**Background**

A hobby brand sells flying cameras through online shops to people who film holidays and walks. It wants a folding GPS camera quadcopter that a beginner can carry in a shoulder bag. The brand renegotiates its price every season, so the aircraft must be cheap to build, though it mustn't feel like a toy. The maker is a plastics moulder with a hand assembly line. It has no two-shot moulding and no ultrasonic welding.

**Goals**

- Fly for 20 minutes on one charge.
- Hold its place by itself, outdoors by GPS and near the ground by sight.
- Lift at least twice its own weight, as a reserve against gusts.
- Film ahead or straight down, or at any angle between, set from the ground. Rotor shake must not spoil the picture.
- Stay under control at 1,000 m in open country.
- Unfold and fold without tools.
- Let the owner change the battery in the field without tools, and charge it from a USB Type-C cable.
- Let the owner change blades, legs and motors with a small screwdriver and no soldering.

**Constraints**

- 60,000 aircraft a year.
- Ready to fly, it must weigh less than 250 g, the limit for the lighter rules in many countries.
- Folded, with its blades on, it must fit in 170 × 155 × 75 mm.
- A drifting landing puts 10 N sideways on one foot. Nothing may break.
- A hand may push an arm, at its motor, with 15 N against either end of its travel.
- The battery must pass the UN 38.3 transport tests.
- It's used outdoors in dry weather, and lands on grass, gravel and paving.

**Design reasoning**

**What the brief comes down to**

I design for 214 g, or 2.1 N. Each rotor then carries 0.53 N in hover, and I size it for 0.55 N, with 1.25 N at full throttle. Flight time asks for large rotors and the bag asks for a small frame, so folding decides the layout.

**Getting large rotors into a small bag**

| Option | At the brief's limits | Result |
|---|---|---|
| Fixed arms, two rotors across 155 mm | Rotors of 77 mm at most. Hover power rises as 1/diameter, by 1.5, so 24 min becomes about 16 | Too short a flight |
| Fixed arms, 116 mm rotors on both sides of a 46 mm body | 46 + 116 + 22 = 184 mm over the motor pods alone | Doesn't fit |
| Four folding arms, 116 mm rotors | About 150 × 137 × 64 mm folded, blades on | Chosen |

The front arms fold back and the rear arms fold forward, all at one level. Folded, the front and rear motors lie 24.9 mm apart and their pods are 21.6 mm across, so they clear by 3.3 mm. The inner edge of a pod comes to 27.1 mm from the centreline. The shoulders are 28.6 mm out, so the body narrows to 23.2 mm at the waist to let the pods in.

**An arm that stays open**

Each arm turns 133° on a 4.3 mm pivot between two cheeks, one moulded with the hull and one with the top shell. A sprung plunger rides a track 5.65 mm from the pivot and drops onto a 38° ramp at each end. I reckon on 0.08 N m of hold, to be tested. The motor's reaction acts about the same axis and peaks at 0.015 N m.

A 15 N push at the motor gives 15 × 43.8 = 657 N mm. The open stop bears about 4.5 mm from the pivot, so it takes 146 N on some 11 mm², or 13 MPa. ABS carries that at the face. The pivot's lower half alone would see 146 × 2.4 / 7.4 = 47 MPa, about all that ABS bears: its share must be worked out, or a steel sleeve added. The pivot and the arm's root are to be tested.

The arm is a channel 13.4 mm wide with 1.2 mm walls. A screwed cover closes it, and its skirts straddle ribs on the arm's walls, so the two resist twist as a box.

**Motors and propellers**

A 116 mm disc needs 2.5 W of ideal power for 0.55 N and 8.7 W for 1.25 N. I assume half of the shaft power becomes lift:

- Hover at 8,500 rpm: 5.1 W / 890 rad/s = 5.7 mN m, against 9 mN m lasting.
- Full throttle at 13,000 rpm: 17.4 W / 1,361 rad/s = 12.8 mN m, against 15 mN m peak.

A 1503 outrunner gives this without a reducer, on two ball bearings. The blades pivot on the hub so that they can lie back along a folded arm. They pass about 3.5 mm over the stubs.

**Where the battery goes in**

Two 2.2 Ah cells in series hold 16.3 Wh. At 40 W that's 24 minutes to empty.

A hatch in the belly loses. The pack is 32.8 mm wide and the flat of the belly 33.8 mm, so the hatch would take nearly the whole floor. Loading from above would put the boards and the GPS in the way. The pack therefore slides in from the tail through a tunnel that also carries the main board.

Two rocking latches hold it. A pull on the pack turns their hooks further in. A bevel on one edge of the pack keeps it from going in upside down. Two contact blades a pole, at 10 A each, cover the 17 A peak. The cells have 1.4 mm free above them and a 1 mm foam pad between them for swelling.

**A steady picture that tilts**

A rigid mount would pass all the rotor shake. A two-axis gimbal costs a second drive, and the brief asks only for tilt. I hang a one-axis bracket on three hollow silicone balls.

Hover speed is 142 Hz. With the mount tuned near 50 Hz, about 1/((142/50)² − 1) = 14 % gets through. The tuning is an estimate to be tested.

The servo lies behind the head and drives it through a wire link with equal 4.2 mm cranks. They work from 45° to 135°, well away from the dead points. A torsion spring of up to 3 N mm takes up the play in the gears. It's the main load on a servo that gives 5 N mm lasting and 15 N mm peak.

**Pieces, materials and processes**

At 60,000 a year, moulds pay for every plastic piece. None needs two shots or ultrasonic welding.

| Pieces | Material | Process and what it asks |
|---|---|---|
| Top shell, lower hull, tunnel, camera case, front and bracket, power button and its retainer | ABS | Injection moulding; walls mostly 1.0 to 1.35 mm, with draft, parted at the seam where possible |
| Arms, covers, legs, nose deck | PC-ABS | Injection moulding; arms open below for the core |
| Battery tray and lid | PC-ABS V0 | Injection moulding; flame-retardant round the cells |
| Hubs, blades | PA6-GF30 | Injection moulding; trailing edge 0.3 mm so that it fills |
| Latches, plungers | Acetal | Injection moulding; they slide |
| Feet, wire clamps, dampers | Silicone | Press moulding; undercuts strip off |
| Faceplate, headlight lenses | Acrylic, PC | Injection moulding; flat plates |
| Springs, tilt link | Spring steel, stainless steel | Wire forming |
| Heat spreader | Aluminium 5052 | Stamping, black anodising |
| Main and contact boards | FR4 | Etched and assembled |
| Pads, insulator | Foam | Die cutting |

Motors, servo, cameras, video board, GPS module, cells, connectors and screws are bought.

**Leads through a moving joint**

Three phase wires and a lamp lead rise beside the pivot, 3.35 to 5.4 mm from its centre, so folding hardly changes their length. A silicone clamp grips them in the stub, and they end in a keyed plug. The plug passes through a 2.5 mm window beside the pivot, so a motor comes out without soldering. The radio's antenna stands in the front right leg, away from the boards.

**Assembly and service**

1. Fit the lower camera, latches and tunnel to the hull.
2. Hang the camera from the nose deck, and screw the deck down.
3. Add the video board, main board and GPS.
4. Set the finished arms on their pivots, clamp their leads and plug them in.
5. Close the top shell with eight screws from below.
6. Fit the propellers by hand of rotation. Small pips mark the clockwise ones.
7. Slide in the battery.

Blades come off with two screws a rotor, and a leg with two. For a motor, the leg, cover and top shell come off. The front right leg's antenna lead needs cover and shell off too.

**Check against the brief**

| Target | Verdict |
|---|---|
| Under 250 g | Met by estimate: 214 g is the design mass, and a piece-by-piece estimate reaches 233 g. The first aircraft gets weighed, and must lose mass if it's over |
| Folded within 170 × 155 × 75 mm | Met: about 150 × 137 × 64 mm |
| 20 min flight | To be tested; 24 min to empty at 40 W, but about 21 at 233 g. That leaves little for the landing, so mass or power must come down if the test falls short |
| Twice its weight | To be tested; by calculation 4 × 1.25 / 2.1 = 2.4, or 2.2 at 233 g |
| Holding its place | To be tested; GPS, barometer and downward camera are fitted |
| Tilt, level to straight down | Met: 90°. The front propellers can show in the level picture, which stays open |
| Rotor shake | To be tested |
| Control at 1,000 m | To be tested |
| Folding without tools | Met: about 1.8 N at the motor frees an arm |
| Battery change, USB-C charging | Met by finger latches; the socket is reached only with the pack out |
| Repairs with a screwdriver | Met with made-up spares: a motor shares its plug with the foot's lamp, and the front right leg has the radio's antenna glued in |
| 10 N at a foot | Open: the arm folds at 1.7 N. The leg sees under 5 MPa (10 N × 44.2 mm at its top); its screws and the arm are to be worked out and tested |
| 15 N on an arm | To be tested; the open stop's face sees 13 MPa, but pivot, arm and folded stop aren't proven |
| UN 38.3 | To be tested; the pack has a fuse and a protection switch |
| 60,000 a year, low price | Not costed |
| Grass, gravel and paving | To be tested; the belly stands 28 mm up, but its air slots can take in grit, and get a mesh if they do |

**What I accept, and what stays open**

- A sideways knock of about 1.7 N at a foot, in the folding direction, folds the arm. That spares the arm but can end a rough landing on its side, with bare blades turning within a hand's reach and able to strike the body. The main board must therefore stop all four motors as soon as its inertial sensor shows the aircraft tipping over or a motor's driver reports a stalled rotor; this cut-off isn't in the model yet. The blades still turn until then, so the detent must hold 0.48 N m (10 N × 48 mm) or the cut-off must act before they strike. Before release the aircraft must pass the 10 N landing test in the folding direction too, with the rotors turning.
- The picture isn't levelled in roll.
- Looking level, the front right blades pass about 51° off the lens's axis and the front left ones about 56°. A 120° lens sees 60°, so both can show in the upper corners. A crop to 100° would clear them; the buyer is still to be asked.
- The four arms differ in hand or motor height, so they need four moulds. Covers and legs are common to all.

design.py (build123d, millimetres) builds the pieces and their assembly, and ends with product, the parts list, where each made piece names the folder of its shop programs. Its other words: bodies: what moves as one, the first standing still; joins: how the copies of a body hold; joints: a tree, each at 0 in the pose drawn; stops: copies that meet at the end of a range; loops: pins that close a linkage; followers: pushed along until they touch; springs: their two ends; cables: drawn only; order: each copy with the way it comes from, and how far; show: about six seconds of the product at work; yearly: how many are made in a year; spec: the ratings, loads, sizes and flows of such a product; drives: what moves each axis; tools: tool points with their payload; balances: it walks, flies, swims or balances. Part 1 of 3:

FILE: design.py
"""Folding GPS camera quadcopter. The nose points to -y, +x is the aircraft's left side."""
import functools
import math

from build123d import *


# ---- mouldings in general
WALL, THIN, STOUT = 1.2, 1.0, 1.35
DRAFT, SKIN_DRAFT, SHUT_OFF = 0.6, 1.0, 3
PLAY, GLUE_GAP = 0.1, 0.04
CORNER, ROOT, THIN_CORNER, THIN_ROOT = WALL / 2, WALL / 4, THIN / 2, THIN / 4  # inside radii between walls, and at the roots of ribs and bosses
BOSS, PILOT, PILOT_DEEP, CLEAR, WELL = 3.8, 1.3, 5, 2.0, 3.6  # for 1.7 mm thread-forming screws
SMALL_BOSS, SMALL_PILOT, SMALL_CLEAR, SMALL_WELL = 3.2, 1.1, 1.7, 3.0  # for 1.4 mm ones
SIDES = (1, -1)

# ---- top shell
SEAM = 43.6
NOSE, TAIL = -82, 54.8
PLAN = [(12.7, NOSE), (28.6, -63), (28.6, -27.2), (23.2, -18.5), (23.2, 30), (14.2, TAIL)]
RIDGE_X, SHOULDER_X, EAVE_X, CROWN = 13, 21, 30, 0.2
ROOF = [  # y, then the heights at ridge, shoulder and eave, and the step beside the ridge
    (-84, 48.0, 45.2, 41.0, 0.4), (-77, 54.3, 51.2, 47.0, 0.5), (-70, 58.7, 56.2, 52.3, 0.6),
    (-63, 60.8, 59.3, 55.8, 0.6), (-55, 62.0, 60.4, 56.5, 0.6), (-46, 62.7, 60.9, 56.9, 0.6),
    (-36, 63.2, 61.1, 57.1, 0.5), (-27, 63.5, 60.9, 56.9, 0.4), (-18, 63.7, 59.5, 53.0, 0.3),
    (-8, 63.9, 59.2, 51.2, 0.2), (3, 63.9, 59.2, 51.0, 0.2), (15, 63.7, 59.1, 51.0, 0.2),
    (28, 63.4, 59.1, 51.8, 0.2), (42, 62.9, 59.3, 53.2, 0.2), (56, 62.4, 59.4, 53.4, 0.2)]
VENT_X, VENT_Y, VENT_PITCH, VENT_W, VENT_L, VENT_SKEW = 18.6, -9.4, 12.8, 2.9, 8.5, 1.4
LAMP_OUTLINE = [(4, 45.4), (19.6, 45.4), (22.2, 48.4), (22.6, 52), (21.8, 54.9), (16.5, 54.1), (11, 52.7), (4, 48.7)]  # along the facet, height
LAMP_AT, LAMP_D, LAMP_DEEP, LAMP_PAD = (13.9, 49.6), 4, 1.2, 1.05
BUTTON_Y, BUTTON_D, BUTTON_TOP, BUTTON_SEAT = -18.6, 10.2, 63.9, 61.8
SWITCH_BODY, SWITCH_H, SWITCH_TRAVEL, BUTTON_IDLE = 3.5, 4.3, 0.25, 0.4  # the button idles before it meets the switch
BUTTON_FLAT, PLUNGER_FLAT, PACK_GATE = 5.5, 2.15, 11.5  # flats on two flanges and a notch in the bulkhead make room for gates
BUTTON_TRAVEL = BUTTON_IDLE + SWITCH_TRAVEL
RETAINER_D, RETAINER_Z, RETAINER_T = 14.6, 59.6, 0.9  # shuts the button and its spring in the shell
BUTTON_SPRING_D, BUTTON_WIRE, BUTTON_FITTED, BUTTON_FREE = 7.2, 0.35, 3.1, 7.2  # 1 N, and 3.7 N with the switch
LIP_H, LIP_PROUD = 1.3, 0.3  # along the nose
WAIST_SLOT, WAIST_DEEP = (-11, 2, 45.5, 46.6), 0.4  # from and to along y, then z

# ---- arm hinges; along an arm from its pivot is x, the side to which it folds is y
PIVOT_X, PIVOT_Y, SWEEP, FOLD = 46, 55.5, 32.4, 133
CHEEK_TOP, SLOT_TOP = 46, 52.4
STUBS = {-1: (8.9, 55.5, 3.6, 2.4, 31), 1: (9.8, 56.3, 2.4, 8.4, 38)}  # front, rear: radius, top, flare of the fold side and the stop side, length
STUB_CHAMFER, ROOT_BLEND = 0.7, 1.5
PIVOT_D, PIVOT_BORE, PIVOT_SPLIT, SHELL_SCREW_SEAT = 4.3, 4.45, 48.4, 45
STUB_SCREW = (-16, -3)
SHOULDER = -6
DETENT_R, DETENT_ANGLE, DETENT_RAMP, NOTCH, TRACK_Z, TRACK_W = 5.65, -34, 38, 0.8, 52.45, 1.7  # the greased detent holds 0.08 N m
PLUNGER_D, PLUNGER_TIP, PLUNGER_FLANGE, PLUNGER_Z, PLUNGER_STOP = 4.2, 1.4, 4.8, 48.8, 49.9  # pressed in, it stands 0.8 over the cover: room for its gate
SPRING_D, DETENT_WIRE, DETENT_FITTED, DETENT_FREE = 2.4, 0.4, 4.2, 5.4
WIRE_SLOT = (3.35, 5.4, 90, 150)  # radii and angles of the slot beside the pivot
WINDOW_L, WINDOW_W = 3.8, 2.5  # the slot runs on straight to a round end, so that the motor's plug and the antenna's pass through it
CLAMP_X, CLAMP_Y, CLAMP_Z, CLAMP_L, CLAMP_W, CLAMP_BORE, CLAMP_SQUEEZE = -22.5, 4.4, 51.8, 3, 4.4, 1.7, 0.15
CORNERS = {"front left": (1, -1), "front right": (-1, -1), "rear left": (1, 1), "rear right": (-1, 1)}

# ---- arms and legs
ARM_L, ARM_HALF, ARM_BOTTOM, ARM_TOP, ARM_CROWN = 43.8, 6.7, 46.1, 52.2, 53.2
RAMP_NEAR, RAMP_FAR = 10.5, 17.5
POD_R, POD_TOP, POD_BOTTOM, POD_BLEND = 10.8, 55.7, 44.2, 1.2
MOTOR_SEATS = {-1: 50, 1: 50.8}
COVER_SCREWS, COVER_SEAT, COVER_TOP, SKIRT_START, SKIRT_H, SKIRT_T = [(16.5, 0), (25, 0)], 47.3, ARM_BOTTOM + 1.1, 9, 2.5, 1.2
COVER_KEYS, KEY_W, KEY_PLAY = (18.5, 28), 1.4, 0.05  # ribs on the arm's walls, which the cover's skirts straddle
MARK_D, MARK_H, ARM_MARK, BLADE_MARK = 1.2, 0.25, 29.5, 5.4  # a pip on each clockwise blade and on the arms that take them
LEG_SCREWS, LEG_SCREW_SEAT = [(2, 7.8), (2, -7.8)], 45.1
LEG_X, LEG_TOP, LEG_END, LEG_FLOOR = 4.2, (12, 12.4, 4.2), (7.1, 6.9, 2.2), 4.7
FOOT_W, FOOT_H = 4.7, 3.2
FOOT_STEM, FOOT_BARB, FOOT_TOP, FOOT_BORE, STATUS_D, STATUS_H = 3.6, 4.7, 9.9, 2.7, 3, 5.2

# ---- 1503 motor and propeller
BELL_D, BELL_Z, BELL_RING, BELL_RIM, PROP_SEAT, SHAFT_D, SHAFT_TOP = 17.4, 3, 9.2, 10, 10.4, 2, 13.1
STATOR_D, STATOR_H, MOTOR_PCD = 15, 3, 10
MOTOR_HOLES = [(MOTOR_PCD / 2 * math.cos(math.radians(a)), MOTOR_PCD / 2 * math.sin(math.radians(a))) for a in (0, 120, 240)]
BLADE_PIVOT, EYE_D, EYE_H, POST_D, POST_H, HUB_W = 5.5, 6.6, 1.1, 3.8, 1.2, 6.8
BLADE = [  # from the pivot: leading edge, trailing edge, height of the middle, pitch angle, camber, thickness, and that of the trailing edge
    (2.2, 2.0, -2.0, 0.55, 0, 0, 0.95, 0.8), (4.2, 2.8, -3.3, 0.65, 2, 0, 1.1, 0.7), (6.6, 4.2, -5.8, 0.95, 6, 0.15, 1.3, 0.5),
    (9.6, 5.9, -7.5, 1.05, 10, 0.35, 1.35, 0.3), (13.5, 7.0, -7.9, 1.05, 13.5, 0.6, 1.35, 0.3), (19, 7.5, -7.6, 1.05, 15, 0.85, 1.3, 0.3),
    (27, 7.4, -6.6, 1.05, 14.5, 0.85, 1.2, 0.3), (37, 6.4, -5.0, 1.0, 13, 0.7, 1.1, 0.3), (45.5, 5.1, -3.8, 1.0, 12, 0.5, 1.0, 0.3),
    (50.2, 3.7, -3.2, 0.95, 11, 0.3, 0.95, 0.3), (52.3, 0.6, -2.8, 0.8, 11, 0.05, 0.85, 0.3)]
# From the trailing edge toward the round nose at 1: the share of the thickness. The tail tapers over the last fifth of the chord, so that it fills
AEROFOIL = [(-1, 0), (-0.85, 0.55), (-0.6, 0.9), (-0.1, 1), (0.5, 1), (0.85, 0.7)]
BLADE_LEAD, BLADE_LAG, HUB_SCREW_SEAT = 105, 101, 1.6
PROP_ANGLES = {"front left": 52, "front right": 119.5, "rear left": 121.5, "rear right": 58}

# ---- lower hull
BELLY, CHINE_Z, HULL_X, CHINE_X, BELLY_X = 28.4, 33, 22.9, 21.3, 16.9
HULL_PLAN = [(20, -71.8), (24, -60), (24, 34.5), (18.3, 44)]
FLOOR = BELLY + WALL
DECK_TOP, DECK_SPLIT = SEAM + WALL, -56.2
SIDE_DECK, REAR_COVE = (DECK_SPLIT + PLAY, -23), (28.5, 36)  # from and to along y
DECK_SCREWS = [(s * 19.6, -60) for s in SIDES]
TUNNEL_SCREWS = [(s * 19.6, y) for s in SIDES for y in (-32.6, 28.5)]
FLOW_Y, FLOW_W = -37.8, 6.5
INLETS, INLET_Y, INLET_L, INLET_W = (11.8, 14.8), -43.4, 17, 1.7  # air slots in the belly, clear of the camera bracket

PACK_HALF, PACK_FRONT, PACK_BOTTOM, PACK_TOP, PACK_KNEE, PACK_NOSE = 16.4, -32, 29.8, 52.2, 44.8, 1.2
PACK_KEY = 1.8  # a bevel on the lid's left edge only: the pack enters neither upside down nor back to front
CELL_T, CELL_W, CELL_L, CELL_Y, CELL_TAPE = 9, 30, 66, -22, 1
CELL_STOP, TAB_X, TAB_W, TAB_PROUD = 12.2, 9.5, 4, 1.2
PACK_SCREWS, PACK_PILOT = [(11.9, -28.8), (-11.9, -28.8), (0, 50.2)], 6
CONTACT_Y, CONTACT_Z, CONTACT_W, CONTACT_H, CONTACT_PITCH = -24.8, 41.1, 27.2, 19.6, 2.5
TAB_SLOT = (4.8, 1)
PLUG_HALF, PLUG_H, HEADER_HALF, HEADER_L, HEADER_GAP, CONTACT_L = 6.7, 5, 7, 5.2, 0.2, 4
HEADER_EAR, EAR_BACK = 0.9, 1.25  # the header's ears stand behind the bulkhead, which holds them as the pack is pulled out
CRADLE_T = 1.6
USB_Z, USB_W, USB_H = 45.5, 8.94, 3.26  # USB Type-C receptacle
CHARGE_LAMP = (2.2, 8.3)  # on the contact board
BAY_HALF, BAY_TOP, TUNNEL_END, THROAT, MOUTH = 16.7, 52.5, 49, 0.15, 0.5
TUNNEL_TOP = BAY_TOP + THIN
LATCH_X, LATCH_Y, LATCH_Z, LATCH_H, LATCH_PIN, LATCH_SWING = 18.9, -14, 41.9, 3, 2.4, 6.5
LATCH_TAIL, LATCH_BUTTON, LATCH_HOOK, LATCH_TIP = 16.4, (5.8, 14.4), -13.8, -3.45  # from the pin; a pull on the pack draws the hook further in
LATCH_SPRING_Y, LATCH_SPRING_X, LATCH_WIRE, LATCH_FITTED, LATCH_FREE = -11, -1.4, 0.3, 3.7, 4.5
CATCH_X, CATCH_Y = LATCH_X + LATCH_TIP - 0.4, LATCH_Y + LATCH_HOOK - 0.3  # the grooves in the pack's flanks, closed toward the cells

# ---- boards
BOARD_T, BOARD_Z, BOARD_HALF, BOARD_FRONT, BOARD_REAR = 1.0, 54, 21, -43, 25
BOARD_SCREWS = [(s * 18.3, y) for s in SIDES for y in (-19, 6)]
MOTOR_PITCH, MOTOR_PLUG = 1.8, (4.8, 11.2, 2.1)  # five ways: the phases between the status lamp's two
MOTOR_PORTS = {-1: (18.4, -30.5, 0), 1: (12.2, 22.4, 90)}  # front, rear: the left socket's place, and the way its wires leave
HEADER_Y = PACK_FRONT - HEADER_GAP - HEADER_L / 2
PLUGS = {"Headlight": (2, -12.1, -1), "Servo": (3, -5.6, -1), "Video": (4, 2.2, -1), "GPS": (6, 0, 1)}  # JST SH: ways, x, at the front or rear edge
BARO_AT, AERIAL_AT = (11.4, 3.3), (-17.3, -13.3)
VIDEO_Y, VIDEO_Z, VIDEO_W, VIDEO_L, VIDEO_T, CAN_H = -62, 51.8, 28, 26, 0.8, 2
VIDEO_POSTS = [(12, -51.5), (-12, -63.3), (-12, -51.5), (12, -63.3)]
SPREADER, SPREADER_T, SPREADER_HOLE = [(11.9, -70), (24, -55.6), (24, -44), (15, -44), (15, -53.6), (6, -57)], 0.6, 3.2
ANTENNA_X, ANTENNA_Y, ANTENNA_Z, ANTENNA_D, ANTENNA_L = 16, -65.5, 47, 2.4, 14
AERIAL_Z, AERIAL_L, AERIAL_LEG = 17, 18, "front right"
GPS_Y, GPS_W, GPS_L, GPS_PIN = 39.5, 22, 18, 1.6
GPS_PINS = [(9.3, -6.5), (-9.3, 2)]  # they set the compass's heading, and fit one way only
CELL_PAD, GPS_PAD, BARO_PAD, BARO_WINDOW = (24, 56, CELL_TAPE), (16, 16, 1), (9.4, 12, 1.5), (3.4, 6)
INSULATOR, INSULATOR_T = [(7, -9.6), (7, -4.9), (12, -4.9), (12, 3.3), (7, 3.3), (7, 9.6)], 1.5

# ---- camera
TILT_Y, TILT_Z, TILT = -77.7, 35.3, 90
HEAD_W, HEAD_H, HEAD_R, HEAD_FACE, HEAD_SPLIT, HEAD_BACK = 24, 13.4, 2.6, 7.3, 4.9, 6.9
PLATE_W, PLATE_H, PLATE_DEEP, LENS_X, LENS_D, LENS_RING = 20.6, 10.6, 1.15, -5.6, 7, 8.5
SENSOR_W, SENSOR_SEAT, FLEX_X, FLEX_W = 8.5, -1.7, -3.8, 5
HEAD_SCREWS, PLATE_GATE = [(2, 0), (6.6, -0.8)], (5, 2.9)
TRUNNION_D, TRUNNION_BORE, TRUNNION_END = 3, 3.15, 16.6
RING_R, RING_IN, RING_OUT, CAP_STEPS = 6.6, 12.2, 16, [(5.8, 17.2), (5, 18.3)]
RING_WELL, RING_WELL_D = (14.2, 4.6), 2  # in the front of each side housing: x, and height over the axis
BOX_FRONT, BOX_STEP, BOX_REAR, BOX_BOTTOM, BOX_TOP, BOX_HALF = -69.8, -53.4, -45.2, 30.9, 42.2, 9.7
BOX_SCREWS = [(-67.1, 33.7), (-49.6, 40.3)]
SERVO_Y, CRANK, CRANK_ANGLE, LINK_D, LINK_EYE, LINK_BEND, LINK_X, LINK_END = -59.5, 4.2, 45, 1.0, 1.05, 1.5, 14, 10.2
SERVO_T = 6.2
# A torsion spring turns the head upward with 1.4 to 3 N mm, so that link, trunnions and gears always bear on the same flank
COIL_R, COIL_WIRE, COIL_PITCH, COIL_TURNS, COIL_FREE, COIL_X, COIL_LEG, COIL_HOOK, COIL_BEND = 2.1, 0.3, 0.36, 6, 75, 12.4, 6.2, 1.9, 0.45
COIL_POST, COIL_POST_D = 5.3, 1.4
FRONT_DAMPER, REAR_DAMPER, SHELF_TOP, SHELF_IN = (9.5, -73), (0, -55), 44.4, 6.3
DAMPER_H, DAMPER_R, DAMPER_NECK, DAMPER_WALL, DAMPER_FLANGE, DAMPER_LIP = 4.4, 3.2, 1.7, 0.55, 2.5, 0.8
DAMPERS = [(*FRONT_DAMPER, SHELF_TOP), (-FRONT_DAMPER[0], FRONT_DAMPER[1], SHELF_TOP), (*REAR_DAMPER, BOX_TOP)]
SHELF = [(SHELF_IN, -75.7), (10.9, -75.7), (12.3, -74), (12.3, BOX_FRONT + 0.5), (SHELF_IN, BOX_FRONT + 0.5)]
HOOD, TOWER_D = [(11.6, -77), (13.7, -74.5), (13.7, -69), (12.4, -67.3)], 8.6


# ---------------------------------------------------------------- drawing aids
def polar(r, angle, about=(0, 0)):
    return about[0] + r * math.cos(math.radians(angle)), about[1] + r * math.sin(math.radians(angle))


def lean(height, draft=DRAFT):
    return abs(height) * math.tan(math.radians(draft))


def whole(half):
    """The outline that is symmetric about x = 0."""
    return [*half, *((-x, y) for x, y in reversed(half))]


def oblong(x0, x1, y0, y1):
    return [(x0, y0), (x1, y0), (x1, y1), (x0, y1)]


def inset(points, by):
    """An anticlockwise outline with its edges moved inward, all by one size or each by its own."""
    by = by if isinstance(by, list) else [by] * len(points)
    lines = []
    for a, b, d in zip(points, points[1:] + points[:1], by):
        nx, ny = (a[1] - b[1]) / math.dist(a, b), (b[0] - a[0]) / math.dist(a, b)
        lines.append((nx, ny, nx * a[0] + ny * a[1] + d))
    return [((c * e - f * b) / (a * e - b * d), (a * f - c * d) / (a * e - b * d)) for (a, b, c), (d, e, f) in zip(lines[-1:] + lines, lines)]


def tiers(*levels, on=Plane.XY):
    """A solid with flat flanks through outlines given as (height, points)."""
    rings = [[(*p, z) for p in points] for z, points in levels]
    flanks = [[a[k - 1], a[k], b[k], b[k - 1]] for a, b in zip(rings, rings[1:]) for k in range(len(a))]
    return on * Solid(Shell([Face(Wire.make_polygon(ring)) for ring in (rings[0], *flanks, rings[-1])]))


def rib(points, root, tip, draft=DRAFT, on=Plane.XY):
    """A rib or pocket with that outline at its root, drafted toward its tip."""
    return tiers((root, points), (tip, inset(points, lean(tip - root, draft))), on=on)


def posts(places, d, root, tip, draft=DRAFT, on=Plane.XY):
    """Round bosses or wells, d across at the tip and wider at the root."""
    if not draft:
        return bores(places, d, root, tip, on)
    return [on * Solid.make_cone(d / 2 + lean(tip - root, draft), d / 2, abs(tip - root), Plane((*p, root), (1, 0, 0), (0, 0, tip - root))) for p in places]


def bores(places, d, z0, z1, on=Plane.XY):
    return [on * Solid.make_cylinder(d / 2, abs(z1 - z0), Plane((*p, min(z0, z1)))) for p in places]


def pilots(places, d, face, deep):
    """Tapered holes for thread-forming screws, d across at half their depth."""
    return posts(places, d - lean(deep, SKIN_DRAFT), face, face - deep, SKIN_DRAFT)


def block(x0, x1, y0, y1, z0, z1):
    return Solid.make_box(abs(x1 - x0), abs(y1 - y0), abs(z1 - z0), Plane((min(x0, x1), min(y0, y1), min(z0, z1))))


def sector(r0, r1, start, end):
    """Part of a ring, between two angles."""
    arcs = [Edge.make_three_point_arc(*(polar(r, a) for a in (start, (start + end) / 2, end))) for r in (r0, r1)]
    return Face(Wire([*arcs, *(Edge.make_line(polar(r0, a), polar(r1, a)) for a in (start, end))]))


def corners(solid, inside=True):
    """A solid's sharp inside edges, or its sharp outside ones."""
    met, found = {}, ShapeList()
    for face in solid.faces():
        for edge in face.edges():
            if edge in met:
                middle = edge.position_at(0.5)
                turn = met[edge].normal_at(middle).cross(face.normal_at(middle)).dot(edge.tangent_at(0.5))
                if (turn if inside else -turn) > 0.1:
                    found.append(edge)
            met[edge] = face
    return found


def eased(solid, radius, mouth, axis=Axis.Z):
    """A room or a body with its outside edges rounded, but for those round its mouth, which lies at that place on the axis."""
    edges = corners(solid, inside=False)
    return solid.solid().fillet(radius, edges - edges.filter_by_position(axis, mouth - 0.01, mouth + 0.01))


def rooted(wall, *features, radius=ROOT):
    """A piece of wall with ribs or bosses on it, their roots rounded."""
    joined = wall.fuse(*features).solid()
    return joined.fillet(radius, corners(joined))


def paired(*solids):
    """Features of the left side, with their twins on the right."""
    return [*solids, *(s.mirror(Plane.YZ) for s in solids)]


def hinge(end, side=1):
    """The frame of an arm: origin under its pivot, x along the open arm."""
    return Pos(side * PIVOT_X, end * PIVOT_Y) * Rot(0, 0, 90 - side * (90 - end * SWEEP))


def hand(end, side=1):
    """1 where the arm folds anticlockwise and its rotor turns clockwise, else -1."""
    return -end * side


def at_stubs(feature):
    """A hinge's features, drawn by feature(end), at all four stubs."""
    left = [hinge(end) * (s if hand(end) > 0 else s.mirror(Plane.XZ)) for end in STUBS for s in feature(end)]
    return paired(*left)


def on_arm(end, side, x, y, z):
    return tuple((hinge(end, side) * Pos(x, hand(end, side) * y, z)).position)


def shell_screws():
    return [on_arm(end, side, *p, 0)[:2] for side, end in CORNERS.values() for p in ((0, 0), STUB_SCREW)]


def lamp_plane(side=1):
    """The headlight's facet: x along it from the nose, y up; z points out of the left one."""
    (x0, y0), (x1, y1) = PLAN[:2]
    return Plane((side * x0, y0, 0), (side * (x1 - x0), y1 - y0, 0), (y1 - y0, -side * (x1 - x0), 0))


# ---------------------------------------------------------------- body
@functools.cache
def canopy(wall=0.0):
    """The body above the seam: a flowing roof trimmed by the faceted sides. With wall, the room inside."""
    sections = []
    for k, (y, *heights, step) in enumerate(ROOF):
        before, after = ROOF[max(k - 1, 0)], ROOF[min(k + 1, len(ROOF) - 1)]
        along = [(b - a) / (after[0] - before[0]) for a, b in zip(before[1:4], after[1:4])]
        across = [0, (heights[0] - heights[2]) / (EAVE_X - RIDGE_X), (heights[1] - heights[2]) / (EAVE_X - SHOULDER_X)]
        ridge, shoulder, eave = (z - wall * math.hypot(1, p, q) for z, p, q in zip(heights, along, across))
        x = RIDGE_X - wall / 2
        edges = [Edge.make_three_point_arc((-x, y, ridge), (0, y, ridge + CROWN), (x, y, ridge))]
        for s in SIDES:
            edges += [Edge.make_line((s * x, y, ridge), (s * (x + 0.6), y, ridge - step)),
                      Edge.make_spline([(s * (x + 0.6), y, ridge - step), (s * SHOULDER_X, y, shoulder), (s * EAVE_X, y, eave)], parameters=[0, 0.45, 1])]
        if wall:  # inside, the roof runs smoothly over the steps
            shares = [n / 18 for n in range(19)]
            edges = [Edge.make_spline(Wire(edges).positions(shares), parameters=shares)]
        edges += [Edge.make_line((s * EAVE_X, y, eave), (s * EAVE_X, y, BELLY)) for s in SIDES]
        sections.append(Wire([*edges, Edge.make_line((-EAVE_X, y, BELLY), (EAVE_X, y, BELLY))]))
    below = SEAM - 2 * wall
    sides = rib(shell_plan(wall - lean(SEAM - below, SKIN_DRAFT), LAMP_PAD * wall / STOUT), below, 70, SKIN_DRAFT)
    return Solid.make_loft(sections) & sides


def shell_plan(wall, pad):
    """The top shell's outline at the seam, moved in by wall, and by pad more behind the headlights."""
    return inset(whole(PLAN), [wall + pad * (k in (0, 2 * len(PLAN) - 2)) for k in range(2 * len(PLAN))])


def stub(end, *levels):
    """A stub's body through levels (height, how far inside its outline)."""
    radius, _, fold_flare, stop_flare, length = STUBS[end]
    outlines = []
    for z, within in levels:
        r = radius - within - lean(z - SEAM, SKIN_DRAFT) * math.copysign(1, z - SEAM)
        a, b = polar(r, -90 + stop_flare), polar(r, 90 - fold_flare)
        c, d = polar(length, 180 - fold_flare, b), polar(length, 180 + stop_flare, a)
        edges = [Edge.make_three_point_arc(a, (r, 0), b), *(Edge.make_line(p, q) for p, q in ((b, c), (c, d), (d, a)))]
        outlines.append(Pos(0, 0, z) * Wire(edges))
    return Solid.make_loft(outlines, ruled=True)


def fork_gap(end):
    """What the arm sweeps through. The rear stubs have a shorter pocket for the arm's crown than the front ones."""
    def edge(s, z):
        return polar(s, FOLD, polar(ARM_HALF + 0.4 + lean(ARM_CROWN + 0.2 - z, SHUT_OFF), FOLD + 90))
    levels = ((SEAM, SHOULDER - lean(SLOT_TOP - SEAM, SHUT_OFF)), (SLOT_TOP, SHOULDER))
    gap = tiers(*((z, [(x, -14), (14, -14), (14, 16), (edge(27, z)[0], 16), edge(27, z), edge(2, z), (x, edge(2, z)[1])]) for z, x in levels))
    crown = tiers(*((z, [(-2, edge(10, z)[1]), (-2, 16), (edge(27, z)[0], 16), edge(27, z), edge(10, z)]) for z in (SEAM, ARM_CROWN + 0.2)))
    return [gap, crown] if end < 0 else [gap, crown & block(-30, -11, 0, 20, SEAM, 60)]


def detent_cone(at, tip):
    """The plunger's point, or its seat."""
    return posts([at], PLUNGER_TIP, tip - (PLUNGER_D - PLUNGER_TIP) / 2 * math.tan(math.radians(DETENT_RAMP)), tip, 90 - DETENT_RAMP)


def upper_hinge(end):
    """Under the upper cheek: pivot and screw bosses, the braced rib that stops the open arm, and the detent's track, whose hollow ramps press the arm on its stops."""
    radius, top, _, flare, _ = STUBS[end]
    ceiling, beyond = top - WALL / 2, 0.25
    with BuildPart() as track:
        with BuildSketch(Plane.XY.offset(ceiling)):
            add(sector(DETENT_R - TRACK_W / 2, DETENT_R + TRACK_W / 2, DETENT_ANGLE, DETENT_ANGLE + FOLD))
        extrude(amount=TRACK_Z - ceiling, taper=DRAFT)
        for angle, way in ((DETENT_ANGLE, -90), (DETENT_ANGLE + FOLD, 90)):
            add(detent_cone(polar(beyond, angle + way, polar(DETENT_R, angle)), TRACK_Z + NOTCH + lean(beyond, DETENT_RAMP)), mode=Mode.SUBTRACT)
    outer, brace = 0.5 - radius - lean(SHOULDER, flare), STUB_SCREW[0] + 0.6
    outline = [(brace, -5.1), (SHOULDER - 1.4, -5.1), (SHOULDER - 1.4, outer), (SHOULDER + 0.02, outer), (SHOULDER + 0.02, -3.6), (brace, -3.6)]
    with BuildPart() as stop:
        add(rooted(block(brace - 1, PIVOT_D, outer - 1, PIVOT_D, top - STOUT, ceiling), rib(outline, ceiling, CHEEK_TOP + PLAY), *posts([(0, 0)], PIVOT_D - 0.1, ceiling, PIVOT_SPLIT)))
        add(rib(oblong(brace - 1, brace + 2, -6, -3), CHEEK_TOP, PIVOT_SPLIT + 0.3), mode=Mode.SUBTRACT)
        add(stub(end, (SEAM, 0.4), (top, 0.4)), mode=Mode.INTERSECT)
    return [track.part, stop.part, rooted(*bores([STUB_SCREW], PIVOT_D + 1, top - STOUT, ceiling), *posts([STUB_SCREW], PIVOT_D, ceiling, PIVOT_SPLIT))]


def root_blend():
    """Rounds the corner between the body's flank and the leading face of the front left stub."""
    radius, top, _, flare, _ = STUBS[-1]
    corner = 90 - SWEEP + flare
    sections = []
    for z in (SEAM, top - STUB_CHAMFER):
        within = lean(z - SEAM, SKIN_DRAFT) + 0.02
        x0, y0, _ = on_arm(-1, 1, *polar(radius - within, flare - 90), 0)
        x = PLAN[1][0] - within
        apex = (x, y0 + lean(x0 - x, SWEEP - flare))
        reach = ROOT_BLEND / math.tan(math.radians(corner / 2))
        a, b = polar(reach, -90, apex), polar(reach, corner - 90, apex)
        middle = polar(math.hypot(reach, ROOT_BLEND) - ROOT_BLEND, corner / 2 - 90, apex)
        behind = [b, polar(0.3, corner, b), polar(0.5, corner / 2 + 90, apex), polar(0.3, 180, a), a]
        sections.append(Pos(0, 0, z) * Wire([Edge.make_three_point_arc(a, middle, b), *(Edge.make_line(p, q) for p, q in zip(behind, behind[1:]))]))
    return Solid.make_loft(sections, ruled=True)


def waist_slot(reach):
    """The slot above the left latch's button, drafted for a side core."""
    floor = PLAN[3][0] - WAIST_DEEP
    return tiers((floor, oblong(*WAIST_SLOT)), (floor + reach, inset(oblong(*WAIST_SLOT), -lean(reach, SHUT_OFF))), on=Plane.YZ)


def lamp_outline(less=0.0):
    with BuildSketch() as outline:
        Polygon(*inset(LAMP_OUTLINE, less), align=None)
        fillet(outline.vertices().sort_by(Axis.X)[:2], 0.6)
        fillet(outline.vertices().sort_by(Axis.Y)[-1], 1.3)
    return outline.sketch


def lamp_pocket(reach):
    """The left lens's pocket, its rim bevelled so that the mould draws out straight ahead."""
    floor = lamp_plane().offset(-LAMP_DEEP) * lamp_outline().face()
    return [Solid.extrude(floor, lamp_plane().z_dir * reach), Solid.extrude(floor, (0, -2 * reach, 0))]


def lamp_groove():
    """Behind the left lens, open to the seam: the LED's seat."""
    (u, z), r = LAMP_AT, LAMP_D / 2 + PLAY
    corners = [(u - r, z), (u - r - 0.2, SEAM), (u + r + 0.2, SEAM), (u + r, z)]
    outline = Wire([Edge.make_three_point_arc(corners[3], (u, z + r), corners[0]), *(Edge.make_line(a, b) for a, b in zip(corners, corners[1:]))])
    return Solid.extrude(lamp_plane().offset(-LAMP_DEEP) * Face(outline), lamp_plane().z_dir * -2 * WALL)


def vents():
    outline = [(VENT_X, 0), (VENT_X + VENT_W, -VENT_SKEW), (VENT_X + VENT_W, VENT_L - VENT_SKEW), (VENT_X, VENT_L)]
    return paired(*(rib([(x, y + VENT_Y + k * VENT_PITCH) for x, y in outline], 62, BOARD_Z + 1.5) for k in range(3)))


def battery_door():
    return rib(oblong(-BAY_HALF - MOUTH, BAY_HALF + MOUTH, 40, TAIL + 3), SEAM - 1, BAY_TOP, SHUT_OFF)


def door_lead_in():
    return tiers((BAY_TOP - 0.1, oblong(-14, 14, TAIL - 1.2, TAIL + 1)), (BAY_TOP + 0.9, oblong(-13.9, 13.9, TAIL + 0.1, TAIL + 1)))


@functools.cache
def make_top_shell():
    with BuildPart() as shell:
        add(canopy())
        add(at_stubs(lambda end: [stub(end, (SEAM, 0), (STUBS[end][1] - STUB_CHAMFER, 0), (STUBS[end][1], STUB_CHAMFER))]))
        add(paired(root_blend()))
        add(rib(whole([(PLAN[0][0] - LIP_PROUD, NOSE - LIP_PROUD), (PLAN[0][0] - PLAY, NOSE + LIP_PROUD)]), SEAM, SEAM + LIP_H, SKIN_DRAFT))
        add(eased(canopy(STOUT), STOUT / 2, SEAM - 2 * STOUT), mode=Mode.SUBTRACT)
        add(at_stubs(lambda end: [eased(stub(end, (SEAM - 1, WALL), (STUBS[end][1] - STOUT, WALL)), CORNER, SEAM - 1)]), mode=Mode.SUBTRACT)
        add(at_stubs(lambda end: [stub(end, (SEAM - 1, -PLAY), (CHEEK_TOP + PLAY, -PLAY))]), mode=Mode.SUBTRACT)  # room for the lower cheeks
        add(at_stubs(fork_gap), mode=Mode.SUBTRACT)
        add(at_stubs(upper_hinge))
        add(pilots(shell_screws(), PILOT, PIVOT_SPLIT, PIVOT_SPLIT - 54), mode=Mode.SUBTRACT)
        add([battery_door(), door_lead_in()], mode=Mode.SUBTRACT)
        add(vents() + paired(waist_slot(1)), mode=Mode.SUBTRACT)
        for feature in (*lamp_pocket(2), lamp_groove()):
            add(paired(feature), mode=Mode.SUBTRACT)
        # power button's collar, with a keyway, and the skirt that takes its retainer
        add(posts([(0, BUTTON_Y)], RETAINER_D, BUTTON_TOP - 0.8, RETAINER_Z))
        fillet(corners(shell.part).filter_by(lambda edge: math.dist(tuple(edge.center())[:2], (0, BUTTON_Y)) < RETAINER_D / 2 + PLAY), ROOT)
        add(bores([(0, BUTTON_Y)], BUTTON_D + 0.4, BUTTON_SEAT, 70) + posts([(0, BUTTON_Y)], RETAINER_D - 2 * THIN, RETAINER_Z, BUTTON_SEAT), mode=Mode.SUBTRACT)
        add(block(-1.2, 1.2, BUTTON_Y, BUTTON_Y + BUTTON_D / 2 + 1.05, BUTTON_SEAT, BUTTON_SEAT + 1.15), mode=Mode.SUBTRACT)
    return shell.part


@functools.cache
def hull_body(wall=0.0, open_by=0.0, above=0.0):
    """The hull under the seam. With wall, the room inside; open_by runs it out through both ends."""
    top = SEAM + above
    section = whole([(BELLY_X, BELLY), (CHINE_X, CHINE_Z), (HULL_X + (HULL_X - CHINE_X) * above / (SEAM - CHINE_Z), top)])
    trough = rib(inset(section, [wall, wall, 0, wall, wall, wall]), -60, 80, 0, Plane.XZ)
    sides = [wall, wall, wall, -open_by] * 2
    slopes = [SKIN_DRAFT, SKIN_DRAFT, SKIN_DRAFT, 3.5] * 2
    levels = [(z, inset(whole(HULL_PLAN), [d + lean(1, s) * (SEAM - z) for d, s in zip(sides, slopes)])) for z in (BELLY - 1, top + 1)]
    return trough & tiers(*levels)


def lower_hinge(end):
    """The lower cheek: a tray with the pivot's foot, a screw boss, the braced rib that stops the folded arm and the wire clamp's pocket."""
    flank = Plane((*polar(ARM_HALF + 0.02, FOLD + 90), 0), (*polar(1, FOLD), 0), (0, 0, 1))  # x along the folded arm, y away from it
    with BuildPart() as cheek:
        add(stub(end, (SEAM, 0), (CHEEK_TOP, 0)))
        add(posts([(0, 0)], PIVOT_D - 0.05, CHEEK_TOP - 1, PIVOT_SPLIT, 0.5))
        fillet(corners(cheek.part), ROOT)
        add(rib([(SHOULDER - 2, -6), (SHOULDER - 2, 6), (-STUBS[end][4] - 5, 8), (-STUBS[end][4] - 5, -8)], CHEEK_TOP + 1, SEAM + STOUT), mode=Mode.SUBTRACT)
        gussets = [tiers((SEAM + 0.5, oblong(x - 0.1, x + STOUT + 0.1, 0.5, reach)), (50.5, oblong(x, x + STOUT, 0.5, 2)), on=flank) for x, reach in ((8.5, 7), (14.5, 9))]
        add(rooted(block(-30, 0, -10, 16, SEAM + 0.5, SEAM + STOUT), rib(oblong(3.6, 17, 0, STOUT), SEAM + 0.5, 51, on=flank), *gussets) & stub(end, (SEAM, 0), (52, 0)))
        add(posts([STUB_SCREW], WELL + 2, SEAM + 0.5, CHEEK_TOP) + posts([STUB_SCREW], PIVOT_D, CHEEK_TOP, PIVOT_SPLIT))
        pocket = inset(oblong(CLAMP_X - CLAMP_L / 2, CLAMP_X + CLAMP_L / 2, CLAMP_Y - CLAMP_W / 2, CLAMP_Y + CLAMP_W / 2), CLAMP_SQUEEZE)
        add(rooted(rib(inset(pocket, -STOUT - 0.5), SEAM + 0.5, SEAM + STOUT, 0), rib(inset(pocket, -STOUT), SEAM + 0.5, PIVOT_SPLIT)))
        add(eased(rib(pocket, PIVOT_SPLIT, SEAM + STOUT), ROOT, PIVOT_SPLIT), mode=Mode.SUBTRACT)
    return [cheek.part]


def latch_window():
    return rib(oblong(LATCH_X + 1, 26, LATCH_Y + LATCH_BUTTON[0] - 0.6, LATCH_Y + LATCH_BUTTON[1] + 0.9), SEAM + 1, LATCH_Z - LATCH_H / 2 - 0.2, SHUT_OFF)


def hull_wings():
    """The four cheeks, and the side decks that also centre the top shell."""
    with BuildPart() as wings:
        with BuildSketch(Plane.XY.offset(SEAM)):
            Polygon(*shell_plan(STOUT + 2 * PLAY, LAMP_PAD), align=None)
            Polygon(*oblong(-40, 40, *SIDE_DECK), align=None, mode=Mode.INTERSECT)
        extrude(amount=WALL)
        add(at_stubs(lower_hinge))
        add(rib(oblong(-BAY_HALF - 1.4, BAY_HALF + 1.4, 30, 60), 60, SEAM), mode=Mode.SUBTRACT)  # battery and tunnel pass between the rear cheeks
        add(bores(shell_screws(), CLEAR, SEAM, PIVOT_SPLIT) + bores(shell_screws(), WELL, SEAM, SHELL_SCREW_SEAT), mode=Mode.SUBTRACT)
    return wings.part


def wing_cove(front, rear):
    """Rounds the corner between the hull's flank and a cheek's underside."""
    slope = math.degrees(math.atan2(HULL_X - CHINE_X, SEAM - CHINE_Z))
    reach = CORNER * math.tan(math.radians(45 - slope / 2))
    centre = (HULL_X + reach, SEAM - CORNER)
    flank, middle, under = (polar(CORNER, angle, centre) for angle in (180 - slope, 135 - slope / 2, 90))
    behind = [under, (HULL_X - 0.3, SEAM + 0.3), flank]
    outline = Wire([Edge.make_three_point_arc(flank, middle, under), *(Edge.make_line(a, b) for a, b in zip(behind, behind[1:]))])
    return Solid.extrude(Plane.XZ.offset(-front) * Face(outline), (0, rear - front, 0))


@functools.cache
def make_lower_hull():
    ledge = LATCH_Z - LATCH_H / 2 - PLAY
    seat, tail, inside = LATCH_Y + LATCH_SPRING_Y, LATCH_Y + LATCH_TAIL, PACK_HALF + 0.25
    back, cheek, lip = HEADER_Y - HEADER_L / 2 - PLAY, HEADER_HALF + HEADER_EAR + PLAY, PACK_FRONT - EAR_BACK + PLAY
    bay = eased(hull_body(WALL, 1, 4), CORNER, SEAM + 4)
    with BuildPart() as hull:
        add(hull_body() - bay)
        # the bulkhead stops the battery; the cradle that takes the push and pull on the battery's header braces it
        standing = [rib(oblong(-24, 24, PACK_FRONT - STOUT, PACK_FRONT + lean(SEAM - BELLY)), BELLY, SEAM - 0.4)]
        cradle = [(4.6, back - CRADLE_T), (cheek + CRADLE_T, back - CRADLE_T), (cheek + CRADLE_T, PACK_FRONT - 0.5), (cheek - 0.1, PACK_FRONT - 0.5), (cheek - 0.1, back + 0.1), (4.6, back + 0.1)]
        standing += paired(rib(cradle, FLOOR, SEAM - 0.4))
        # the latches' ledges, stops and spring seats
        standing += paired(rib(oblong(17.3, 24, LATCH_Y - 1.4, LATCH_Y + 1.4), BELLY, ledge), rib(oblong(17.9, 24, seat - 0.8, seat + 0.8), BELLY, ledge))
        standing += paired(rib([(inside, tail - 1), (inside + 1.42, tail - 1), (inside + 1.42, tail + 0.3), (24, tail + 0.3), (24, tail + 1.8), (inside, tail + 1.8)], BELLY, SEAM - 0.4))
        add([s & hull_body(WALL / 2) for s in standing])
        fillet(corners(hull.part), ROOT)
        standing = paired(rib(oblong(LATCH_X + LATCH_SPRING_X + LATCH_FITTED - 0.1, 24, seat - 1.5, seat + 1.5), BELLY, SEAM))
        standing += posts(DECK_SCREWS + TUNNEL_SCREWS, BOSS + 0.4, BELLY, SEAM, SKIN_DRAFT)  # for the nose deck and the tunnel
        add([s & hull_body(WALL / 2) for s in standing])
        add(paired(*bores([(LATCH_X, LATCH_Y)], LATCH_PIN, ledge, SEAM - 0.2)))
        add(hull_wings() - bay)
        add(paired(wing_cove(*SIDE_DECK), wing_cove(*REAR_COVE)))
        add(pilots(DECK_SCREWS + TUNNEL_SCREWS, PILOT, SEAM, PILOT_DEEP + 2), mode=Mode.SUBTRACT)
        add(paired(latch_window()), mode=Mode.SUBTRACT)
        add(rib(oblong(PACK_GATE - 2.6, PACK_GATE + 2.6, PACK_FRONT - 2, PACK_FRONT + 1), SEAM, SEAM - 1.5), mode=Mode.SUBTRACT)
        room = whole([(cheek, back), (cheek, lip), (cheek - HEADER_EAR, lip), (cheek - HEADER_EAR, PACK_FRONT + 1)])  # the header's seat
        add(tiers((CONTACT_Z - PLUG_H / 2 - 0.4, room), (SEAM - 1, inset(room, -0.05)), (SEAM, inset(room, -0.6))), mode=Mode.SUBTRACT)
        # on the floor: battery rails, the lead-in at the mouth and the bottom camera's seat
        mouth = HULL_PLAN[-1][1] - lean(SEAM - FLOOR, 3.5)
        add(paired(rib([(PACK_FRONT - 0.5, FLOOR - 0.3), (mouth - 2, FLOOR - 0.3), (mouth - 5, PACK_BOTTOM - 0.05), (PACK_FRONT - 0.5, PACK_BOTTOM - 0.05)], 11, 12.1, 0, Plane.YZ)))
        add(rib([(mouth - 1.5, FLOOR), (mouth + 0.3, FLOOR - 1.2 * MOUTH), (mouth + 0.3, FLOOR)], -PACK_HALF, PACK_HALF, 0, Plane.YZ), mode=Mode.SUBTRACT)
        frame = oblong(-FLOW_W / 2, FLOW_W / 2, FLOW_Y - FLOW_W / 2, FLOW_Y + FLOW_W / 2)
        add(rib(inset(frame, -1.5), FLOOR, FLOOR + 2.5))
        add([rib(inset(frame, -PLAY), FLOOR + 2.5, FLOOR), *bores([(0, FLOW_Y)], 4.4, BELLY, FLOOR)], mode=Mode.SUBTRACT)
        with BuildSketch(Plane.XY.offset(BELLY)):  # air slots
            with Locations(*((s * x, INLET_Y) for s in SIDES for x in INLETS)):
                SlotOverall(INLET_L, INLET_W, rotation=90)
            with Locations((0, HULL_PLAN[0][1])):  # the camera swings down through here
                RectangleRounded(HEAD_W + 2.6, 5, 1)
        extrude(amount=WALL, mode=Mode.SUBTRACT)
    return hull.part


def damper_rooms(wall):
    """The hood over the two front dampers and the tower over the rear one; with wall, their outsides."""
    front, rear = SHELF_TOP + DAMPER_H, BOX_TOP + DAMPER_H
    rooms = [rib(inset(whole(HOOD), -wall), SEAM, front + wall), *posts([REAR_DAMPER], TOWER_D + 2 * wall, SEAM, rear + wall)]
    return [eased(room, CORNER + wall, SEAM) for room in rooms]

@functools.cache
def make_nose_deck():
    with BuildPart() as deck:
        with BuildSketch(Plane.XY.offset(SEAM)) as plan:
            Polygon(*shell_plan(STOUT + 2 * PLAY, LAMP_PAD), align=None)
            Polygon(*oblong(-40, 40, NOSE, DECK_SPLIT), align=None, mode=Mode.INTERSECT)
            Polygon(*oblong(-VIDEO_W / 2 - ROOT, VIDEO_W / 2 + ROOT, DECK_SPLIT - 1, VIDEO_Y + VIDEO_L / 2), align=None)
            fillet(plan.vertices().filter_by_position(Axis.Y, DECK_SPLIT - 0.01, DECK_SPLIT + 0.01).sort_by(Axis.X)[1:-1], CORNER)
            with Locations((0, -58.5)), GridLocations(16, 0, 2, 1):  # air for the video board
                SlotOverall(13, 2.4, rotation=90, mode=Mode.SUBTRACT)
            with Locations(*DECK_SCREWS):
                Circle(CLEAR / 2, mode=Mode.SUBTRACT)
        extrude(amount=WALL)
        add(damper_rooms(WALL))
        fillet(corners(deck.part), CORNER)
        add(posts(VIDEO_POSTS, SMALL_BOSS, DECK_TOP, VIDEO_Z))
        fillet(corners(deck.part), ROOT)
        add(pilots(VIDEO_POSTS[:2], SMALL_PILOT, VIDEO_Z, PILOT_DEEP), mode=Mode.SUBTRACT)
        for y in (ANTENNA_Y + 5.5, ANTENNA_Y + 8.4):  # cradles of the Wi-Fi antenna
            add(rib(oblong(ANTENNA_X - 2.2, ANTENNA_X + 1.9, y - 0.6, y + 0.6), DECK_TOP, ANTENNA_Z - 0.5))
        add(bores([(ANTENNA_X, ANTENNA_Z)], ANTENNA_D + 0.05, -ANTENNA_Y - 2, -DECK_SPLIT, Plane.XZ), mode=Mode.SUBTRACT)
        add(damper_rooms(0), mode=Mode.SUBTRACT)
        add(bores([at[:2] for at in DAMPERS], 2 * DAMPER_NECK, SEAM, VIDEO_Z), mode=Mode.SUBTRACT)
        with BuildSketch(Plane.XY.offset(SHELF_TOP + DAMPER_H)):  # the camera's flex lead
            with Locations((FLEX_X, BOX_FRONT + 0.4)):
                RectangleRounded(FLEX_W + 0.8, 2.4, 0.5)
        extrude(amount=WALL, mode=Mode.SUBTRACT)
    return deck.part


def make_heat_spreader():
    """Stuck on the video board's radio can with thermal tape. The holes let a driver through to the board's screw."""
    x, y = VIDEO_POSTS[3]
    with BuildPart() as spreader:
        with BuildSketch() as outline:
            Polygon(*whole(SPREADER), align=None)
            fillet(outline.vertices(), 1)
            with Locations((x, y), (-x, y)):
                Circle(SPREADER_HOLE / 2, mode=Mode.SUBTRACT)
        extrude(amount=SPREADER_T)
    return spreader.part


def tunnel_body(half, top):
    plan, high = oblong(-half, half, PACK_FRONT, TUNNEL_END), top - SEAM
    body = tiers((SEAM, plan), (top, inset(plan, [lean(high, SHUT_OFF), lean(high)] * 2)))
    return body.fillet(CORNER + top - BAY_TOP, body.edges().group_by(Axis.Z)[-1].filter_by(Axis.Y))


def battery_passage():
    """It flares at the mouth, and narrows before the last 8 mm to lead the plug onto the blades."""
    stations = [(PACK_FRONT - 5, THROAT), (PACK_FRONT + 8, THROAT), (PACK_FRONT + 14, BAY_HALF - PACK_HALF), (TUNNEL_END - 2, BAY_HALF - PACK_HALF), (TUNNEL_END + 1, BAY_HALF - PACK_HALF + 1.4 * MOUTH)]
    sections = []
    for y, play in stations:
        outline = Wire.make_polygon([(x, y, z) for x, z in whole([(PACK_HALF + play, SEAM), (PACK_HALF + play - lean(PACK_TOP + play - SEAM), PACK_TOP + play)])])
        sections.append(outline.fillet_2d(CORNER, outline.vertices().group_by(Axis.Z)[-1]))
    return Solid.make_loft(sections, ruled=True)


@functools.cache
def make_battery_tunnel():
    with BuildPart() as tunnel:
        add(tunnel_body(BAY_HALF + WALL, TUNNEL_TOP))
        add(rib(oblong(-21.6, 21.6, TUNNEL_SCREWS[0][1] - 2.4, 31), SEAM, DECK_TOP))  # flange: covers the latches and centres the top shell
        add(battery_passage(), mode=Mode.SUBTRACT)
        fillet(corners(tunnel.part).filter_by(Axis.Y), CORNER)
        add([boss - battery_passage() for boss in posts(BOARD_SCREWS, BOSS, DECK_TOP, BOARD_Z)])
        fillet(corners(tunnel.part).filter_by_position(Axis.Y, BOARD_SCREWS[0][1] - BOSS, BOARD_SCREWS[1][1] + BOSS), ROOT)
        add(posts(TUNNEL_SCREWS, WELL - 0.3, DECK_TOP + 1, DECK_TOP), mode=Mode.SUBTRACT)  # seats for the screws' heads
        add(pilots(BOARD_SCREWS, PILOT, BOARD_Z, PILOT_DEEP + 2) + bores(TUNNEL_SCREWS, CLEAR, SEAM, DECK_TOP), mode=Mode.SUBTRACT)
        with BuildSketch(Plane.XY.offset(PACK_TOP)):  # air windows
            with Locations((0, -1)), GridLocations(15, 17, 2, 3):
                RectangleRounded(10, 12, 2)
            with Locations((0, PACK_FRONT)):  # the header's blades come down through this notch
                RectangleRounded(4 * CONTACT_PITCH + 1, 2 * CONTACT_L + 1.6, 1)
        extrude(amount=TUNNEL_TOP - PACK_TOP, mode=Mode.SUBTRACT)
        add(posts([(0, BUTTON_Y)], 3, TUNNEL_TOP, BOARD_Z - PLAY))  # backs the board under the switch
        add(posts([(x, GPS_Y + y) for x, y in GPS_PINS], GPS_PIN, TUNNEL_TOP, TUNNEL_TOP + 4.2, SKIN_DRAFT))
        corner, key = (BAY_HALF + 0.3, BAY_TOP + 0.3), PACK_KEY + 0.8  # the key near the mouth, which the lid's bevel passes
        add(rib([corner, (corner[0] - key, corner[1]), (corner[0], corner[1] - key)], 5 - TUNNEL_END, 2.2 - TUNNEL_END, 0, Plane.XZ))
    return tunnel.part


def make_power_button():
    underside, tip = BUTTON_TOP - WALL, BOARD_Z + BOARD_T + SWITCH_H + BUTTON_IDLE
    with BuildPart() as button:
        with BuildSketch(Plane.XZ):
            r = BUTTON_D / 2
            Polygon((0, tip), (1.1, tip), (1.15, underside), (r - 1.05, underside), (r - 1, BUTTON_SEAT - 1), (r + 1, BUTTON_SEAT - 1),
                    (r + 1, BUTTON_SEAT), (r, BUTTON_SEAT), (r - 0.03, BUTTON_TOP), (0, BUTTON_TOP), align=None)
        revolve(axis=Axis.Z)
        add(block(-1, 1, r - 0.5, r + 0.85, BUTTON_SEAT - 0.5, BUTTON_SEAT + 1))  # key
        add(block(BUTTON_FLAT, BUTTON_D, -r, r, BUTTON_SEAT - 1, BUTTON_SEAT), mode=Mode.SUBTRACT)
        with BuildSketch(Plane.XY.offset(BUTTON_TOP)):  # the power sign, engraved
            add(sector(3.7, 4.1, -50, 230))
            with Locations((0, -1.2)):
                Rectangle(0.4, 5.6)
        extrude(amount=-0.2, mode=Mode.SUBTRACT)
    return button.part


def make_button_retainer():
    """Its step enters the shell's skirt and centres the spring."""
    with BuildPart() as retainer:
        with BuildSketch(Plane.XZ):
            rim, step, seat, bore = RETAINER_D / 2, RETAINER_D / 2 - THIN - GLUE_GAP, BUTTON_SPRING_D / 2 + 0.2, 3.15
            Polygon((bore, -RETAINER_T), (rim, -RETAINER_T), (rim, 0), (step, 0), (step, 0.25), (seat, 0.25), (seat, 0), (bore, 0), align=None)
        revolve(axis=Axis.Z)
    return retainer.part


def make_headlight_lens():
    with BuildPart() as lens:
        with BuildSketch():
            add(Pos(-LAMP_AT[0], -LAMP_AT[1]) * lamp_outline(PLAY))
            Circle(LAMP_D / 2 + PLAY, mode=Mode.SUBTRACT)
        extrude(amount=THIN / 2, both=True)
    return lens.part


# ---------------------------------------------------------------- arms
def wire_channel():
    inner, end = ARM_HALF - WALL, ARM_L - POD_R + 0.1
    with BuildPart() as room:
        with BuildSketch(Plane.XY.offset(ARM_BOTTOM)):
            Polygon(*oblong(0, end, -inner, inner), align=None)
            Circle(inner)
        extrude(amount=ARM_TOP - WALL - ARM_BOTTOM, taper=DRAFT)
    return eased(room.part, CORNER, ARM_BOTTOM)


def motor_lead_gate():
    return rib(oblong(ARM_L - 13, ARM_L - 7.2, -3, 3), ARM_BOTTOM - 1, ARM_TOP - 0.2, SHUT_OFF)


@functools.cache
def make_arm(end, side):
    """A channel, which the keyed wire cover closes to a box."""
    seat = MOTOR_SEATS[end]
    pod, detent, floor = [(ARM_L, 0)], [polar(DETENT_R, DETENT_ANGLE)], seat - WALL
    leg_bosses = [(ARM_L + x, y) for x, y in LEG_SCREWS]
    near, far = (RAMP_NEAR, RAMP_FAR)[::-end]
    half, inner = ARM_HALF - lean(ARM_TOP - ARM_BOTTOM), ARM_HALF - WALL
    crown = [(far, -half), (ARM_L, -half), (ARM_L, half), (near, half)]
    with BuildPart() as arm:
        with BuildSketch(Plane.XY.offset(ARM_BOTTOM)) as plan:
            with BuildLine():
                corner = (SHOULDER, -math.sqrt(ARM_HALF ** 2 - SHOULDER ** 2))
                Polyline(corner, (SHOULDER, -5.4), (SHOULDER + 1.7, -ARM_HALF), (ARM_L, -ARM_HALF), (ARM_L, ARM_HALF), (0, ARM_HALF))
                ThreePointArc((0, ARM_HALF), (-ARM_HALF, 0), corner)
            make_face()
            with Locations(*pod):
                Circle(POD_R - 0.05)
            fillet(plan.vertices().filter_by_position(Axis.X, ARM_L - POD_R, ARM_L), POD_BLEND)
        extrude(amount=ARM_TOP - ARM_BOTTOM, taper=DRAFT)
        add(tiers((ARM_TOP, crown), (ARM_CROWN, inset(crown, [0.8, 0, 0.8, 1.6]))))
        add(posts(pod, 2 * POD_R - 0.2, ARM_BOTTOM, POD_TOP))
        chamfer(arm.edges().group_by(Axis.Z)[-1], 0.3)
        if hand(end, side) > 0:
            add(posts([(ARM_MARK, 0)], MARK_D, ARM_CROWN, ARM_CROWN + MARK_H, 30))
        # wire channel, open below
        add(wire_channel(), mode=Mode.SUBTRACT)
        add(eased(rib(oblong(RAMP_FAR + 2.5, ARM_L - POD_R - 0.8, 0.8 - inner, inner - 0.8), ARM_BOTTOM, ARM_CROWN - WALL), CORNER, ARM_BOTTOM), mode=Mode.SUBTRACT)
        keys = [rib(oblong(x - KEY_W / 2, x + KEY_W / 2, inner - SKIRT_T, inner + 0.3), ARM_TOP, COVER_TOP + PLAY) for x in COVER_KEYS]
        add(keys + [key.mirror(Plane.XZ) for key in keys])
        add(posts([(0, 0)], PIVOT_BORE + 2.1, ARM_TOP - 0.5, ARM_BOTTOM) + posts(detent, PLUNGER_FLANGE + 2, ARM_TOP - 0.5, COVER_TOP))
        add(posts([(0, 0)], PIVOT_BORE, ARM_BOTTOM, PIVOT_SPLIT) + posts([(0, 0)], PIVOT_BORE, ARM_TOP, PIVOT_SPLIT), mode=Mode.SUBTRACT)
        add(posts([(0, 0)], PIVOT_BORE, ARM_BOTTOM, ARM_BOTTOM + 0.3, 45) + posts([(0, 0)], PIVOT_BORE, ARM_TOP, ARM_TOP - 0.3, 45), mode=Mode.SUBTRACT)
        # the plunger goes in from below; a shoulder keeps it in
        add(posts(detent, PLUNGER_FLANGE + 0.15, ARM_BOTTOM, PLUNGER_STOP) + posts(detent, PLUNGER_D + 0.15, PLUNGER_STOP, ARM_TOP), mode=Mode.SUBTRACT)
        with BuildSketch(Plane.XY.offset(ARM_TOP)):  # the wires rise through here into the stub, over a bevelled edge
            Polygon(*oblong(0, WINDOW_L, WIRE_SLOT[1] - WINDOW_W, WIRE_SLOT[1]), align=None)
            with Locations((WINDOW_L, WIRE_SLOT[1] - WINDOW_W / 2)):
                Circle(WINDOW_W / 2)
            Circle(WIRE_SLOT[0], mode=Mode.SUBTRACT)
            add(sector(*WIRE_SLOT))
        extrude(amount=-WALL - CORNER, mode=Mode.SUBTRACT)
        chamfer(arm.edges(Select.LAST).filter_by(GeomType.LINE).filter_by_position(Axis.Z, ARM_TOP - 0.01, ARM_TOP + 0.01).filter_by(lambda edge: edge.center().X < 0), 0.4)
        add(posts(COVER_SCREWS, SMALL_BOSS, ARM_TOP, COVER_SEAT + THIN))
        fillet(corners(arm.part).filter_by(GeomType.CIRCLE).filter_by(lambda edge: any(math.dist(tuple(edge.arc_center)[:2], at) < 0.01 for at in COVER_SCREWS)), ROOT)
        add(bores(COVER_SCREWS, SMALL_PILOT, COVER_SEAT, ARM_CROWN - WALL), mode=Mode.SUBTRACT)
        # pod: the motor's cup over a floor, the leg's socket under it
        add([eased(*posts(pod, d, mouth, bottom), CORNER, mouth) for d, mouth, bottom in ((BELL_D + 1, POD_TOP, seat), (2 * (POD_R - WALL), ARM_BOTTOM, floor))], mode=Mode.SUBTRACT)
        add(posts(leg_bosses, SMALL_BOSS + 0.4, floor, ARM_BOTTOM) + posts(leg_bosses, SMALL_BOSS, seat, seat + 1))
        add(bores(leg_bosses, SMALL_PILOT, ARM_BOTTOM, seat), mode=Mode.SUBTRACT)
        add(bores([(ARM_L + x, y) for x, y in MOTOR_HOLES], 1.9, floor, seat) + bores(pod, 4.6, floor, seat), mode=Mode.SUBTRACT)
        add(motor_lead_gate(), mode=Mode.SUBTRACT)
        if hand(end, side) < 0:
            mirror(about=Plane.XZ, mode=Mode.REPLACE)
    return arm.part


def make_wire_cover():
    """Two screws hold it, and it comes off for a change of motor. Its skirts straddle the keys on the arm's walls, so that the two bear twist as a box."""
    half, end = ARM_HALF - WALL - PLAY, ARM_L - POD_R
    gap = KEY_W / 2 + KEY_PLAY
    spans = zip((SKIRT_START, *(x + gap for x in COVER_KEYS)), (*(x - gap for x in COVER_KEYS), end))
    with BuildPart() as cover:
        with BuildSketch(Plane.XY.offset(ARM_BOTTOM)) as plan:
            Polygon(*oblong(0, end, -half, half), align=None)
            Circle(half)
            fillet(plan.vertices().group_by(Axis.X)[-1], CORNER)
            Polygon(*oblong(SKIRT_START, end + WALL, -2.7, 2.7), align=None)  # tongue, held by the leg
            Circle(PIVOT_BORE / 2 + 1.05 + PLAY, mode=Mode.SUBTRACT)
        extrude(amount=COVER_TOP - ARM_BOTTOM)
        for x0, x1 in spans:  # their tops are bevelled, to find their way in
            outline = oblong(x0, min(x1, end - CORNER), half - SKIRT_T, half)
            skirt = tiers((COVER_TOP, outline), (COVER_TOP + SKIRT_H - 0.5, inset(outline, lean(SKIRT_H))), (COVER_TOP + SKIRT_H, inset(outline, [0.03, 0.3, 0.3, 0.3])))
            add([skirt, skirt.mirror(Plane.XZ)])
        add(posts(COVER_SCREWS, SMALL_WELL + 2, COVER_TOP, COVER_SEAT + THIN))
        add(bores(COVER_SCREWS, SMALL_WELL, ARM_BOTTOM, COVER_SEAT) + bores(COVER_SCREWS, SMALL_CLEAR, COVER_SEAT, ARM_TOP), mode=Mode.SUBTRACT)
    return cover.part


def make_detent_plunger():
    """Greased. It rides the track on its flat and bears on the ramps with its cone, at under 10 MPa."""
    tip, flange = TRACK_Z + NOTCH, PLUNGER_Z + 0.85
    with BuildPart() as plunger:
        with BuildSketch(Plane.XZ):
            r, bore, seat = PLUNGER_D / 2, SPRING_D / 2 + 0.06, COVER_TOP + DETENT_FITTED
            Polygon((bore + 0.03, PLUNGER_Z), (PLUNGER_FLANGE / 2, PLUNGER_Z), (PLUNGER_FLANGE / 2, flange), (r, flange), (r, tip - lean(r - PLUNGER_TIP / 2, DETENT_RAMP)),
                    (PLUNGER_TIP / 2, tip), (0, tip), (0, seat), (bore, seat), align=None)
        revolve(axis=Axis.Z)
        add(block(PLUNGER_FLAT, PLUNGER_D, -r, r, PLUNGER_Z, flange), mode=Mode.SUBTRACT)
    return plunger.part


def leg_body(wall, z0, z1):
    with BuildPart() as body:
        for z in (z0, z1):
            t = (z - FOOT_H) / (POD_BOTTOM - FOOT_H)
            length, width, radius = (a + (b - a) * t for a, b in zip(LEG_END, LEG_TOP))
            with BuildSketch(Plane.XY.offset(z)), Locations((LEG_X, 0)):
                RectangleRounded(length - 2 * wall, width - 2 * wall, radius - wall)
        loft(ruled=True)
    return body.part
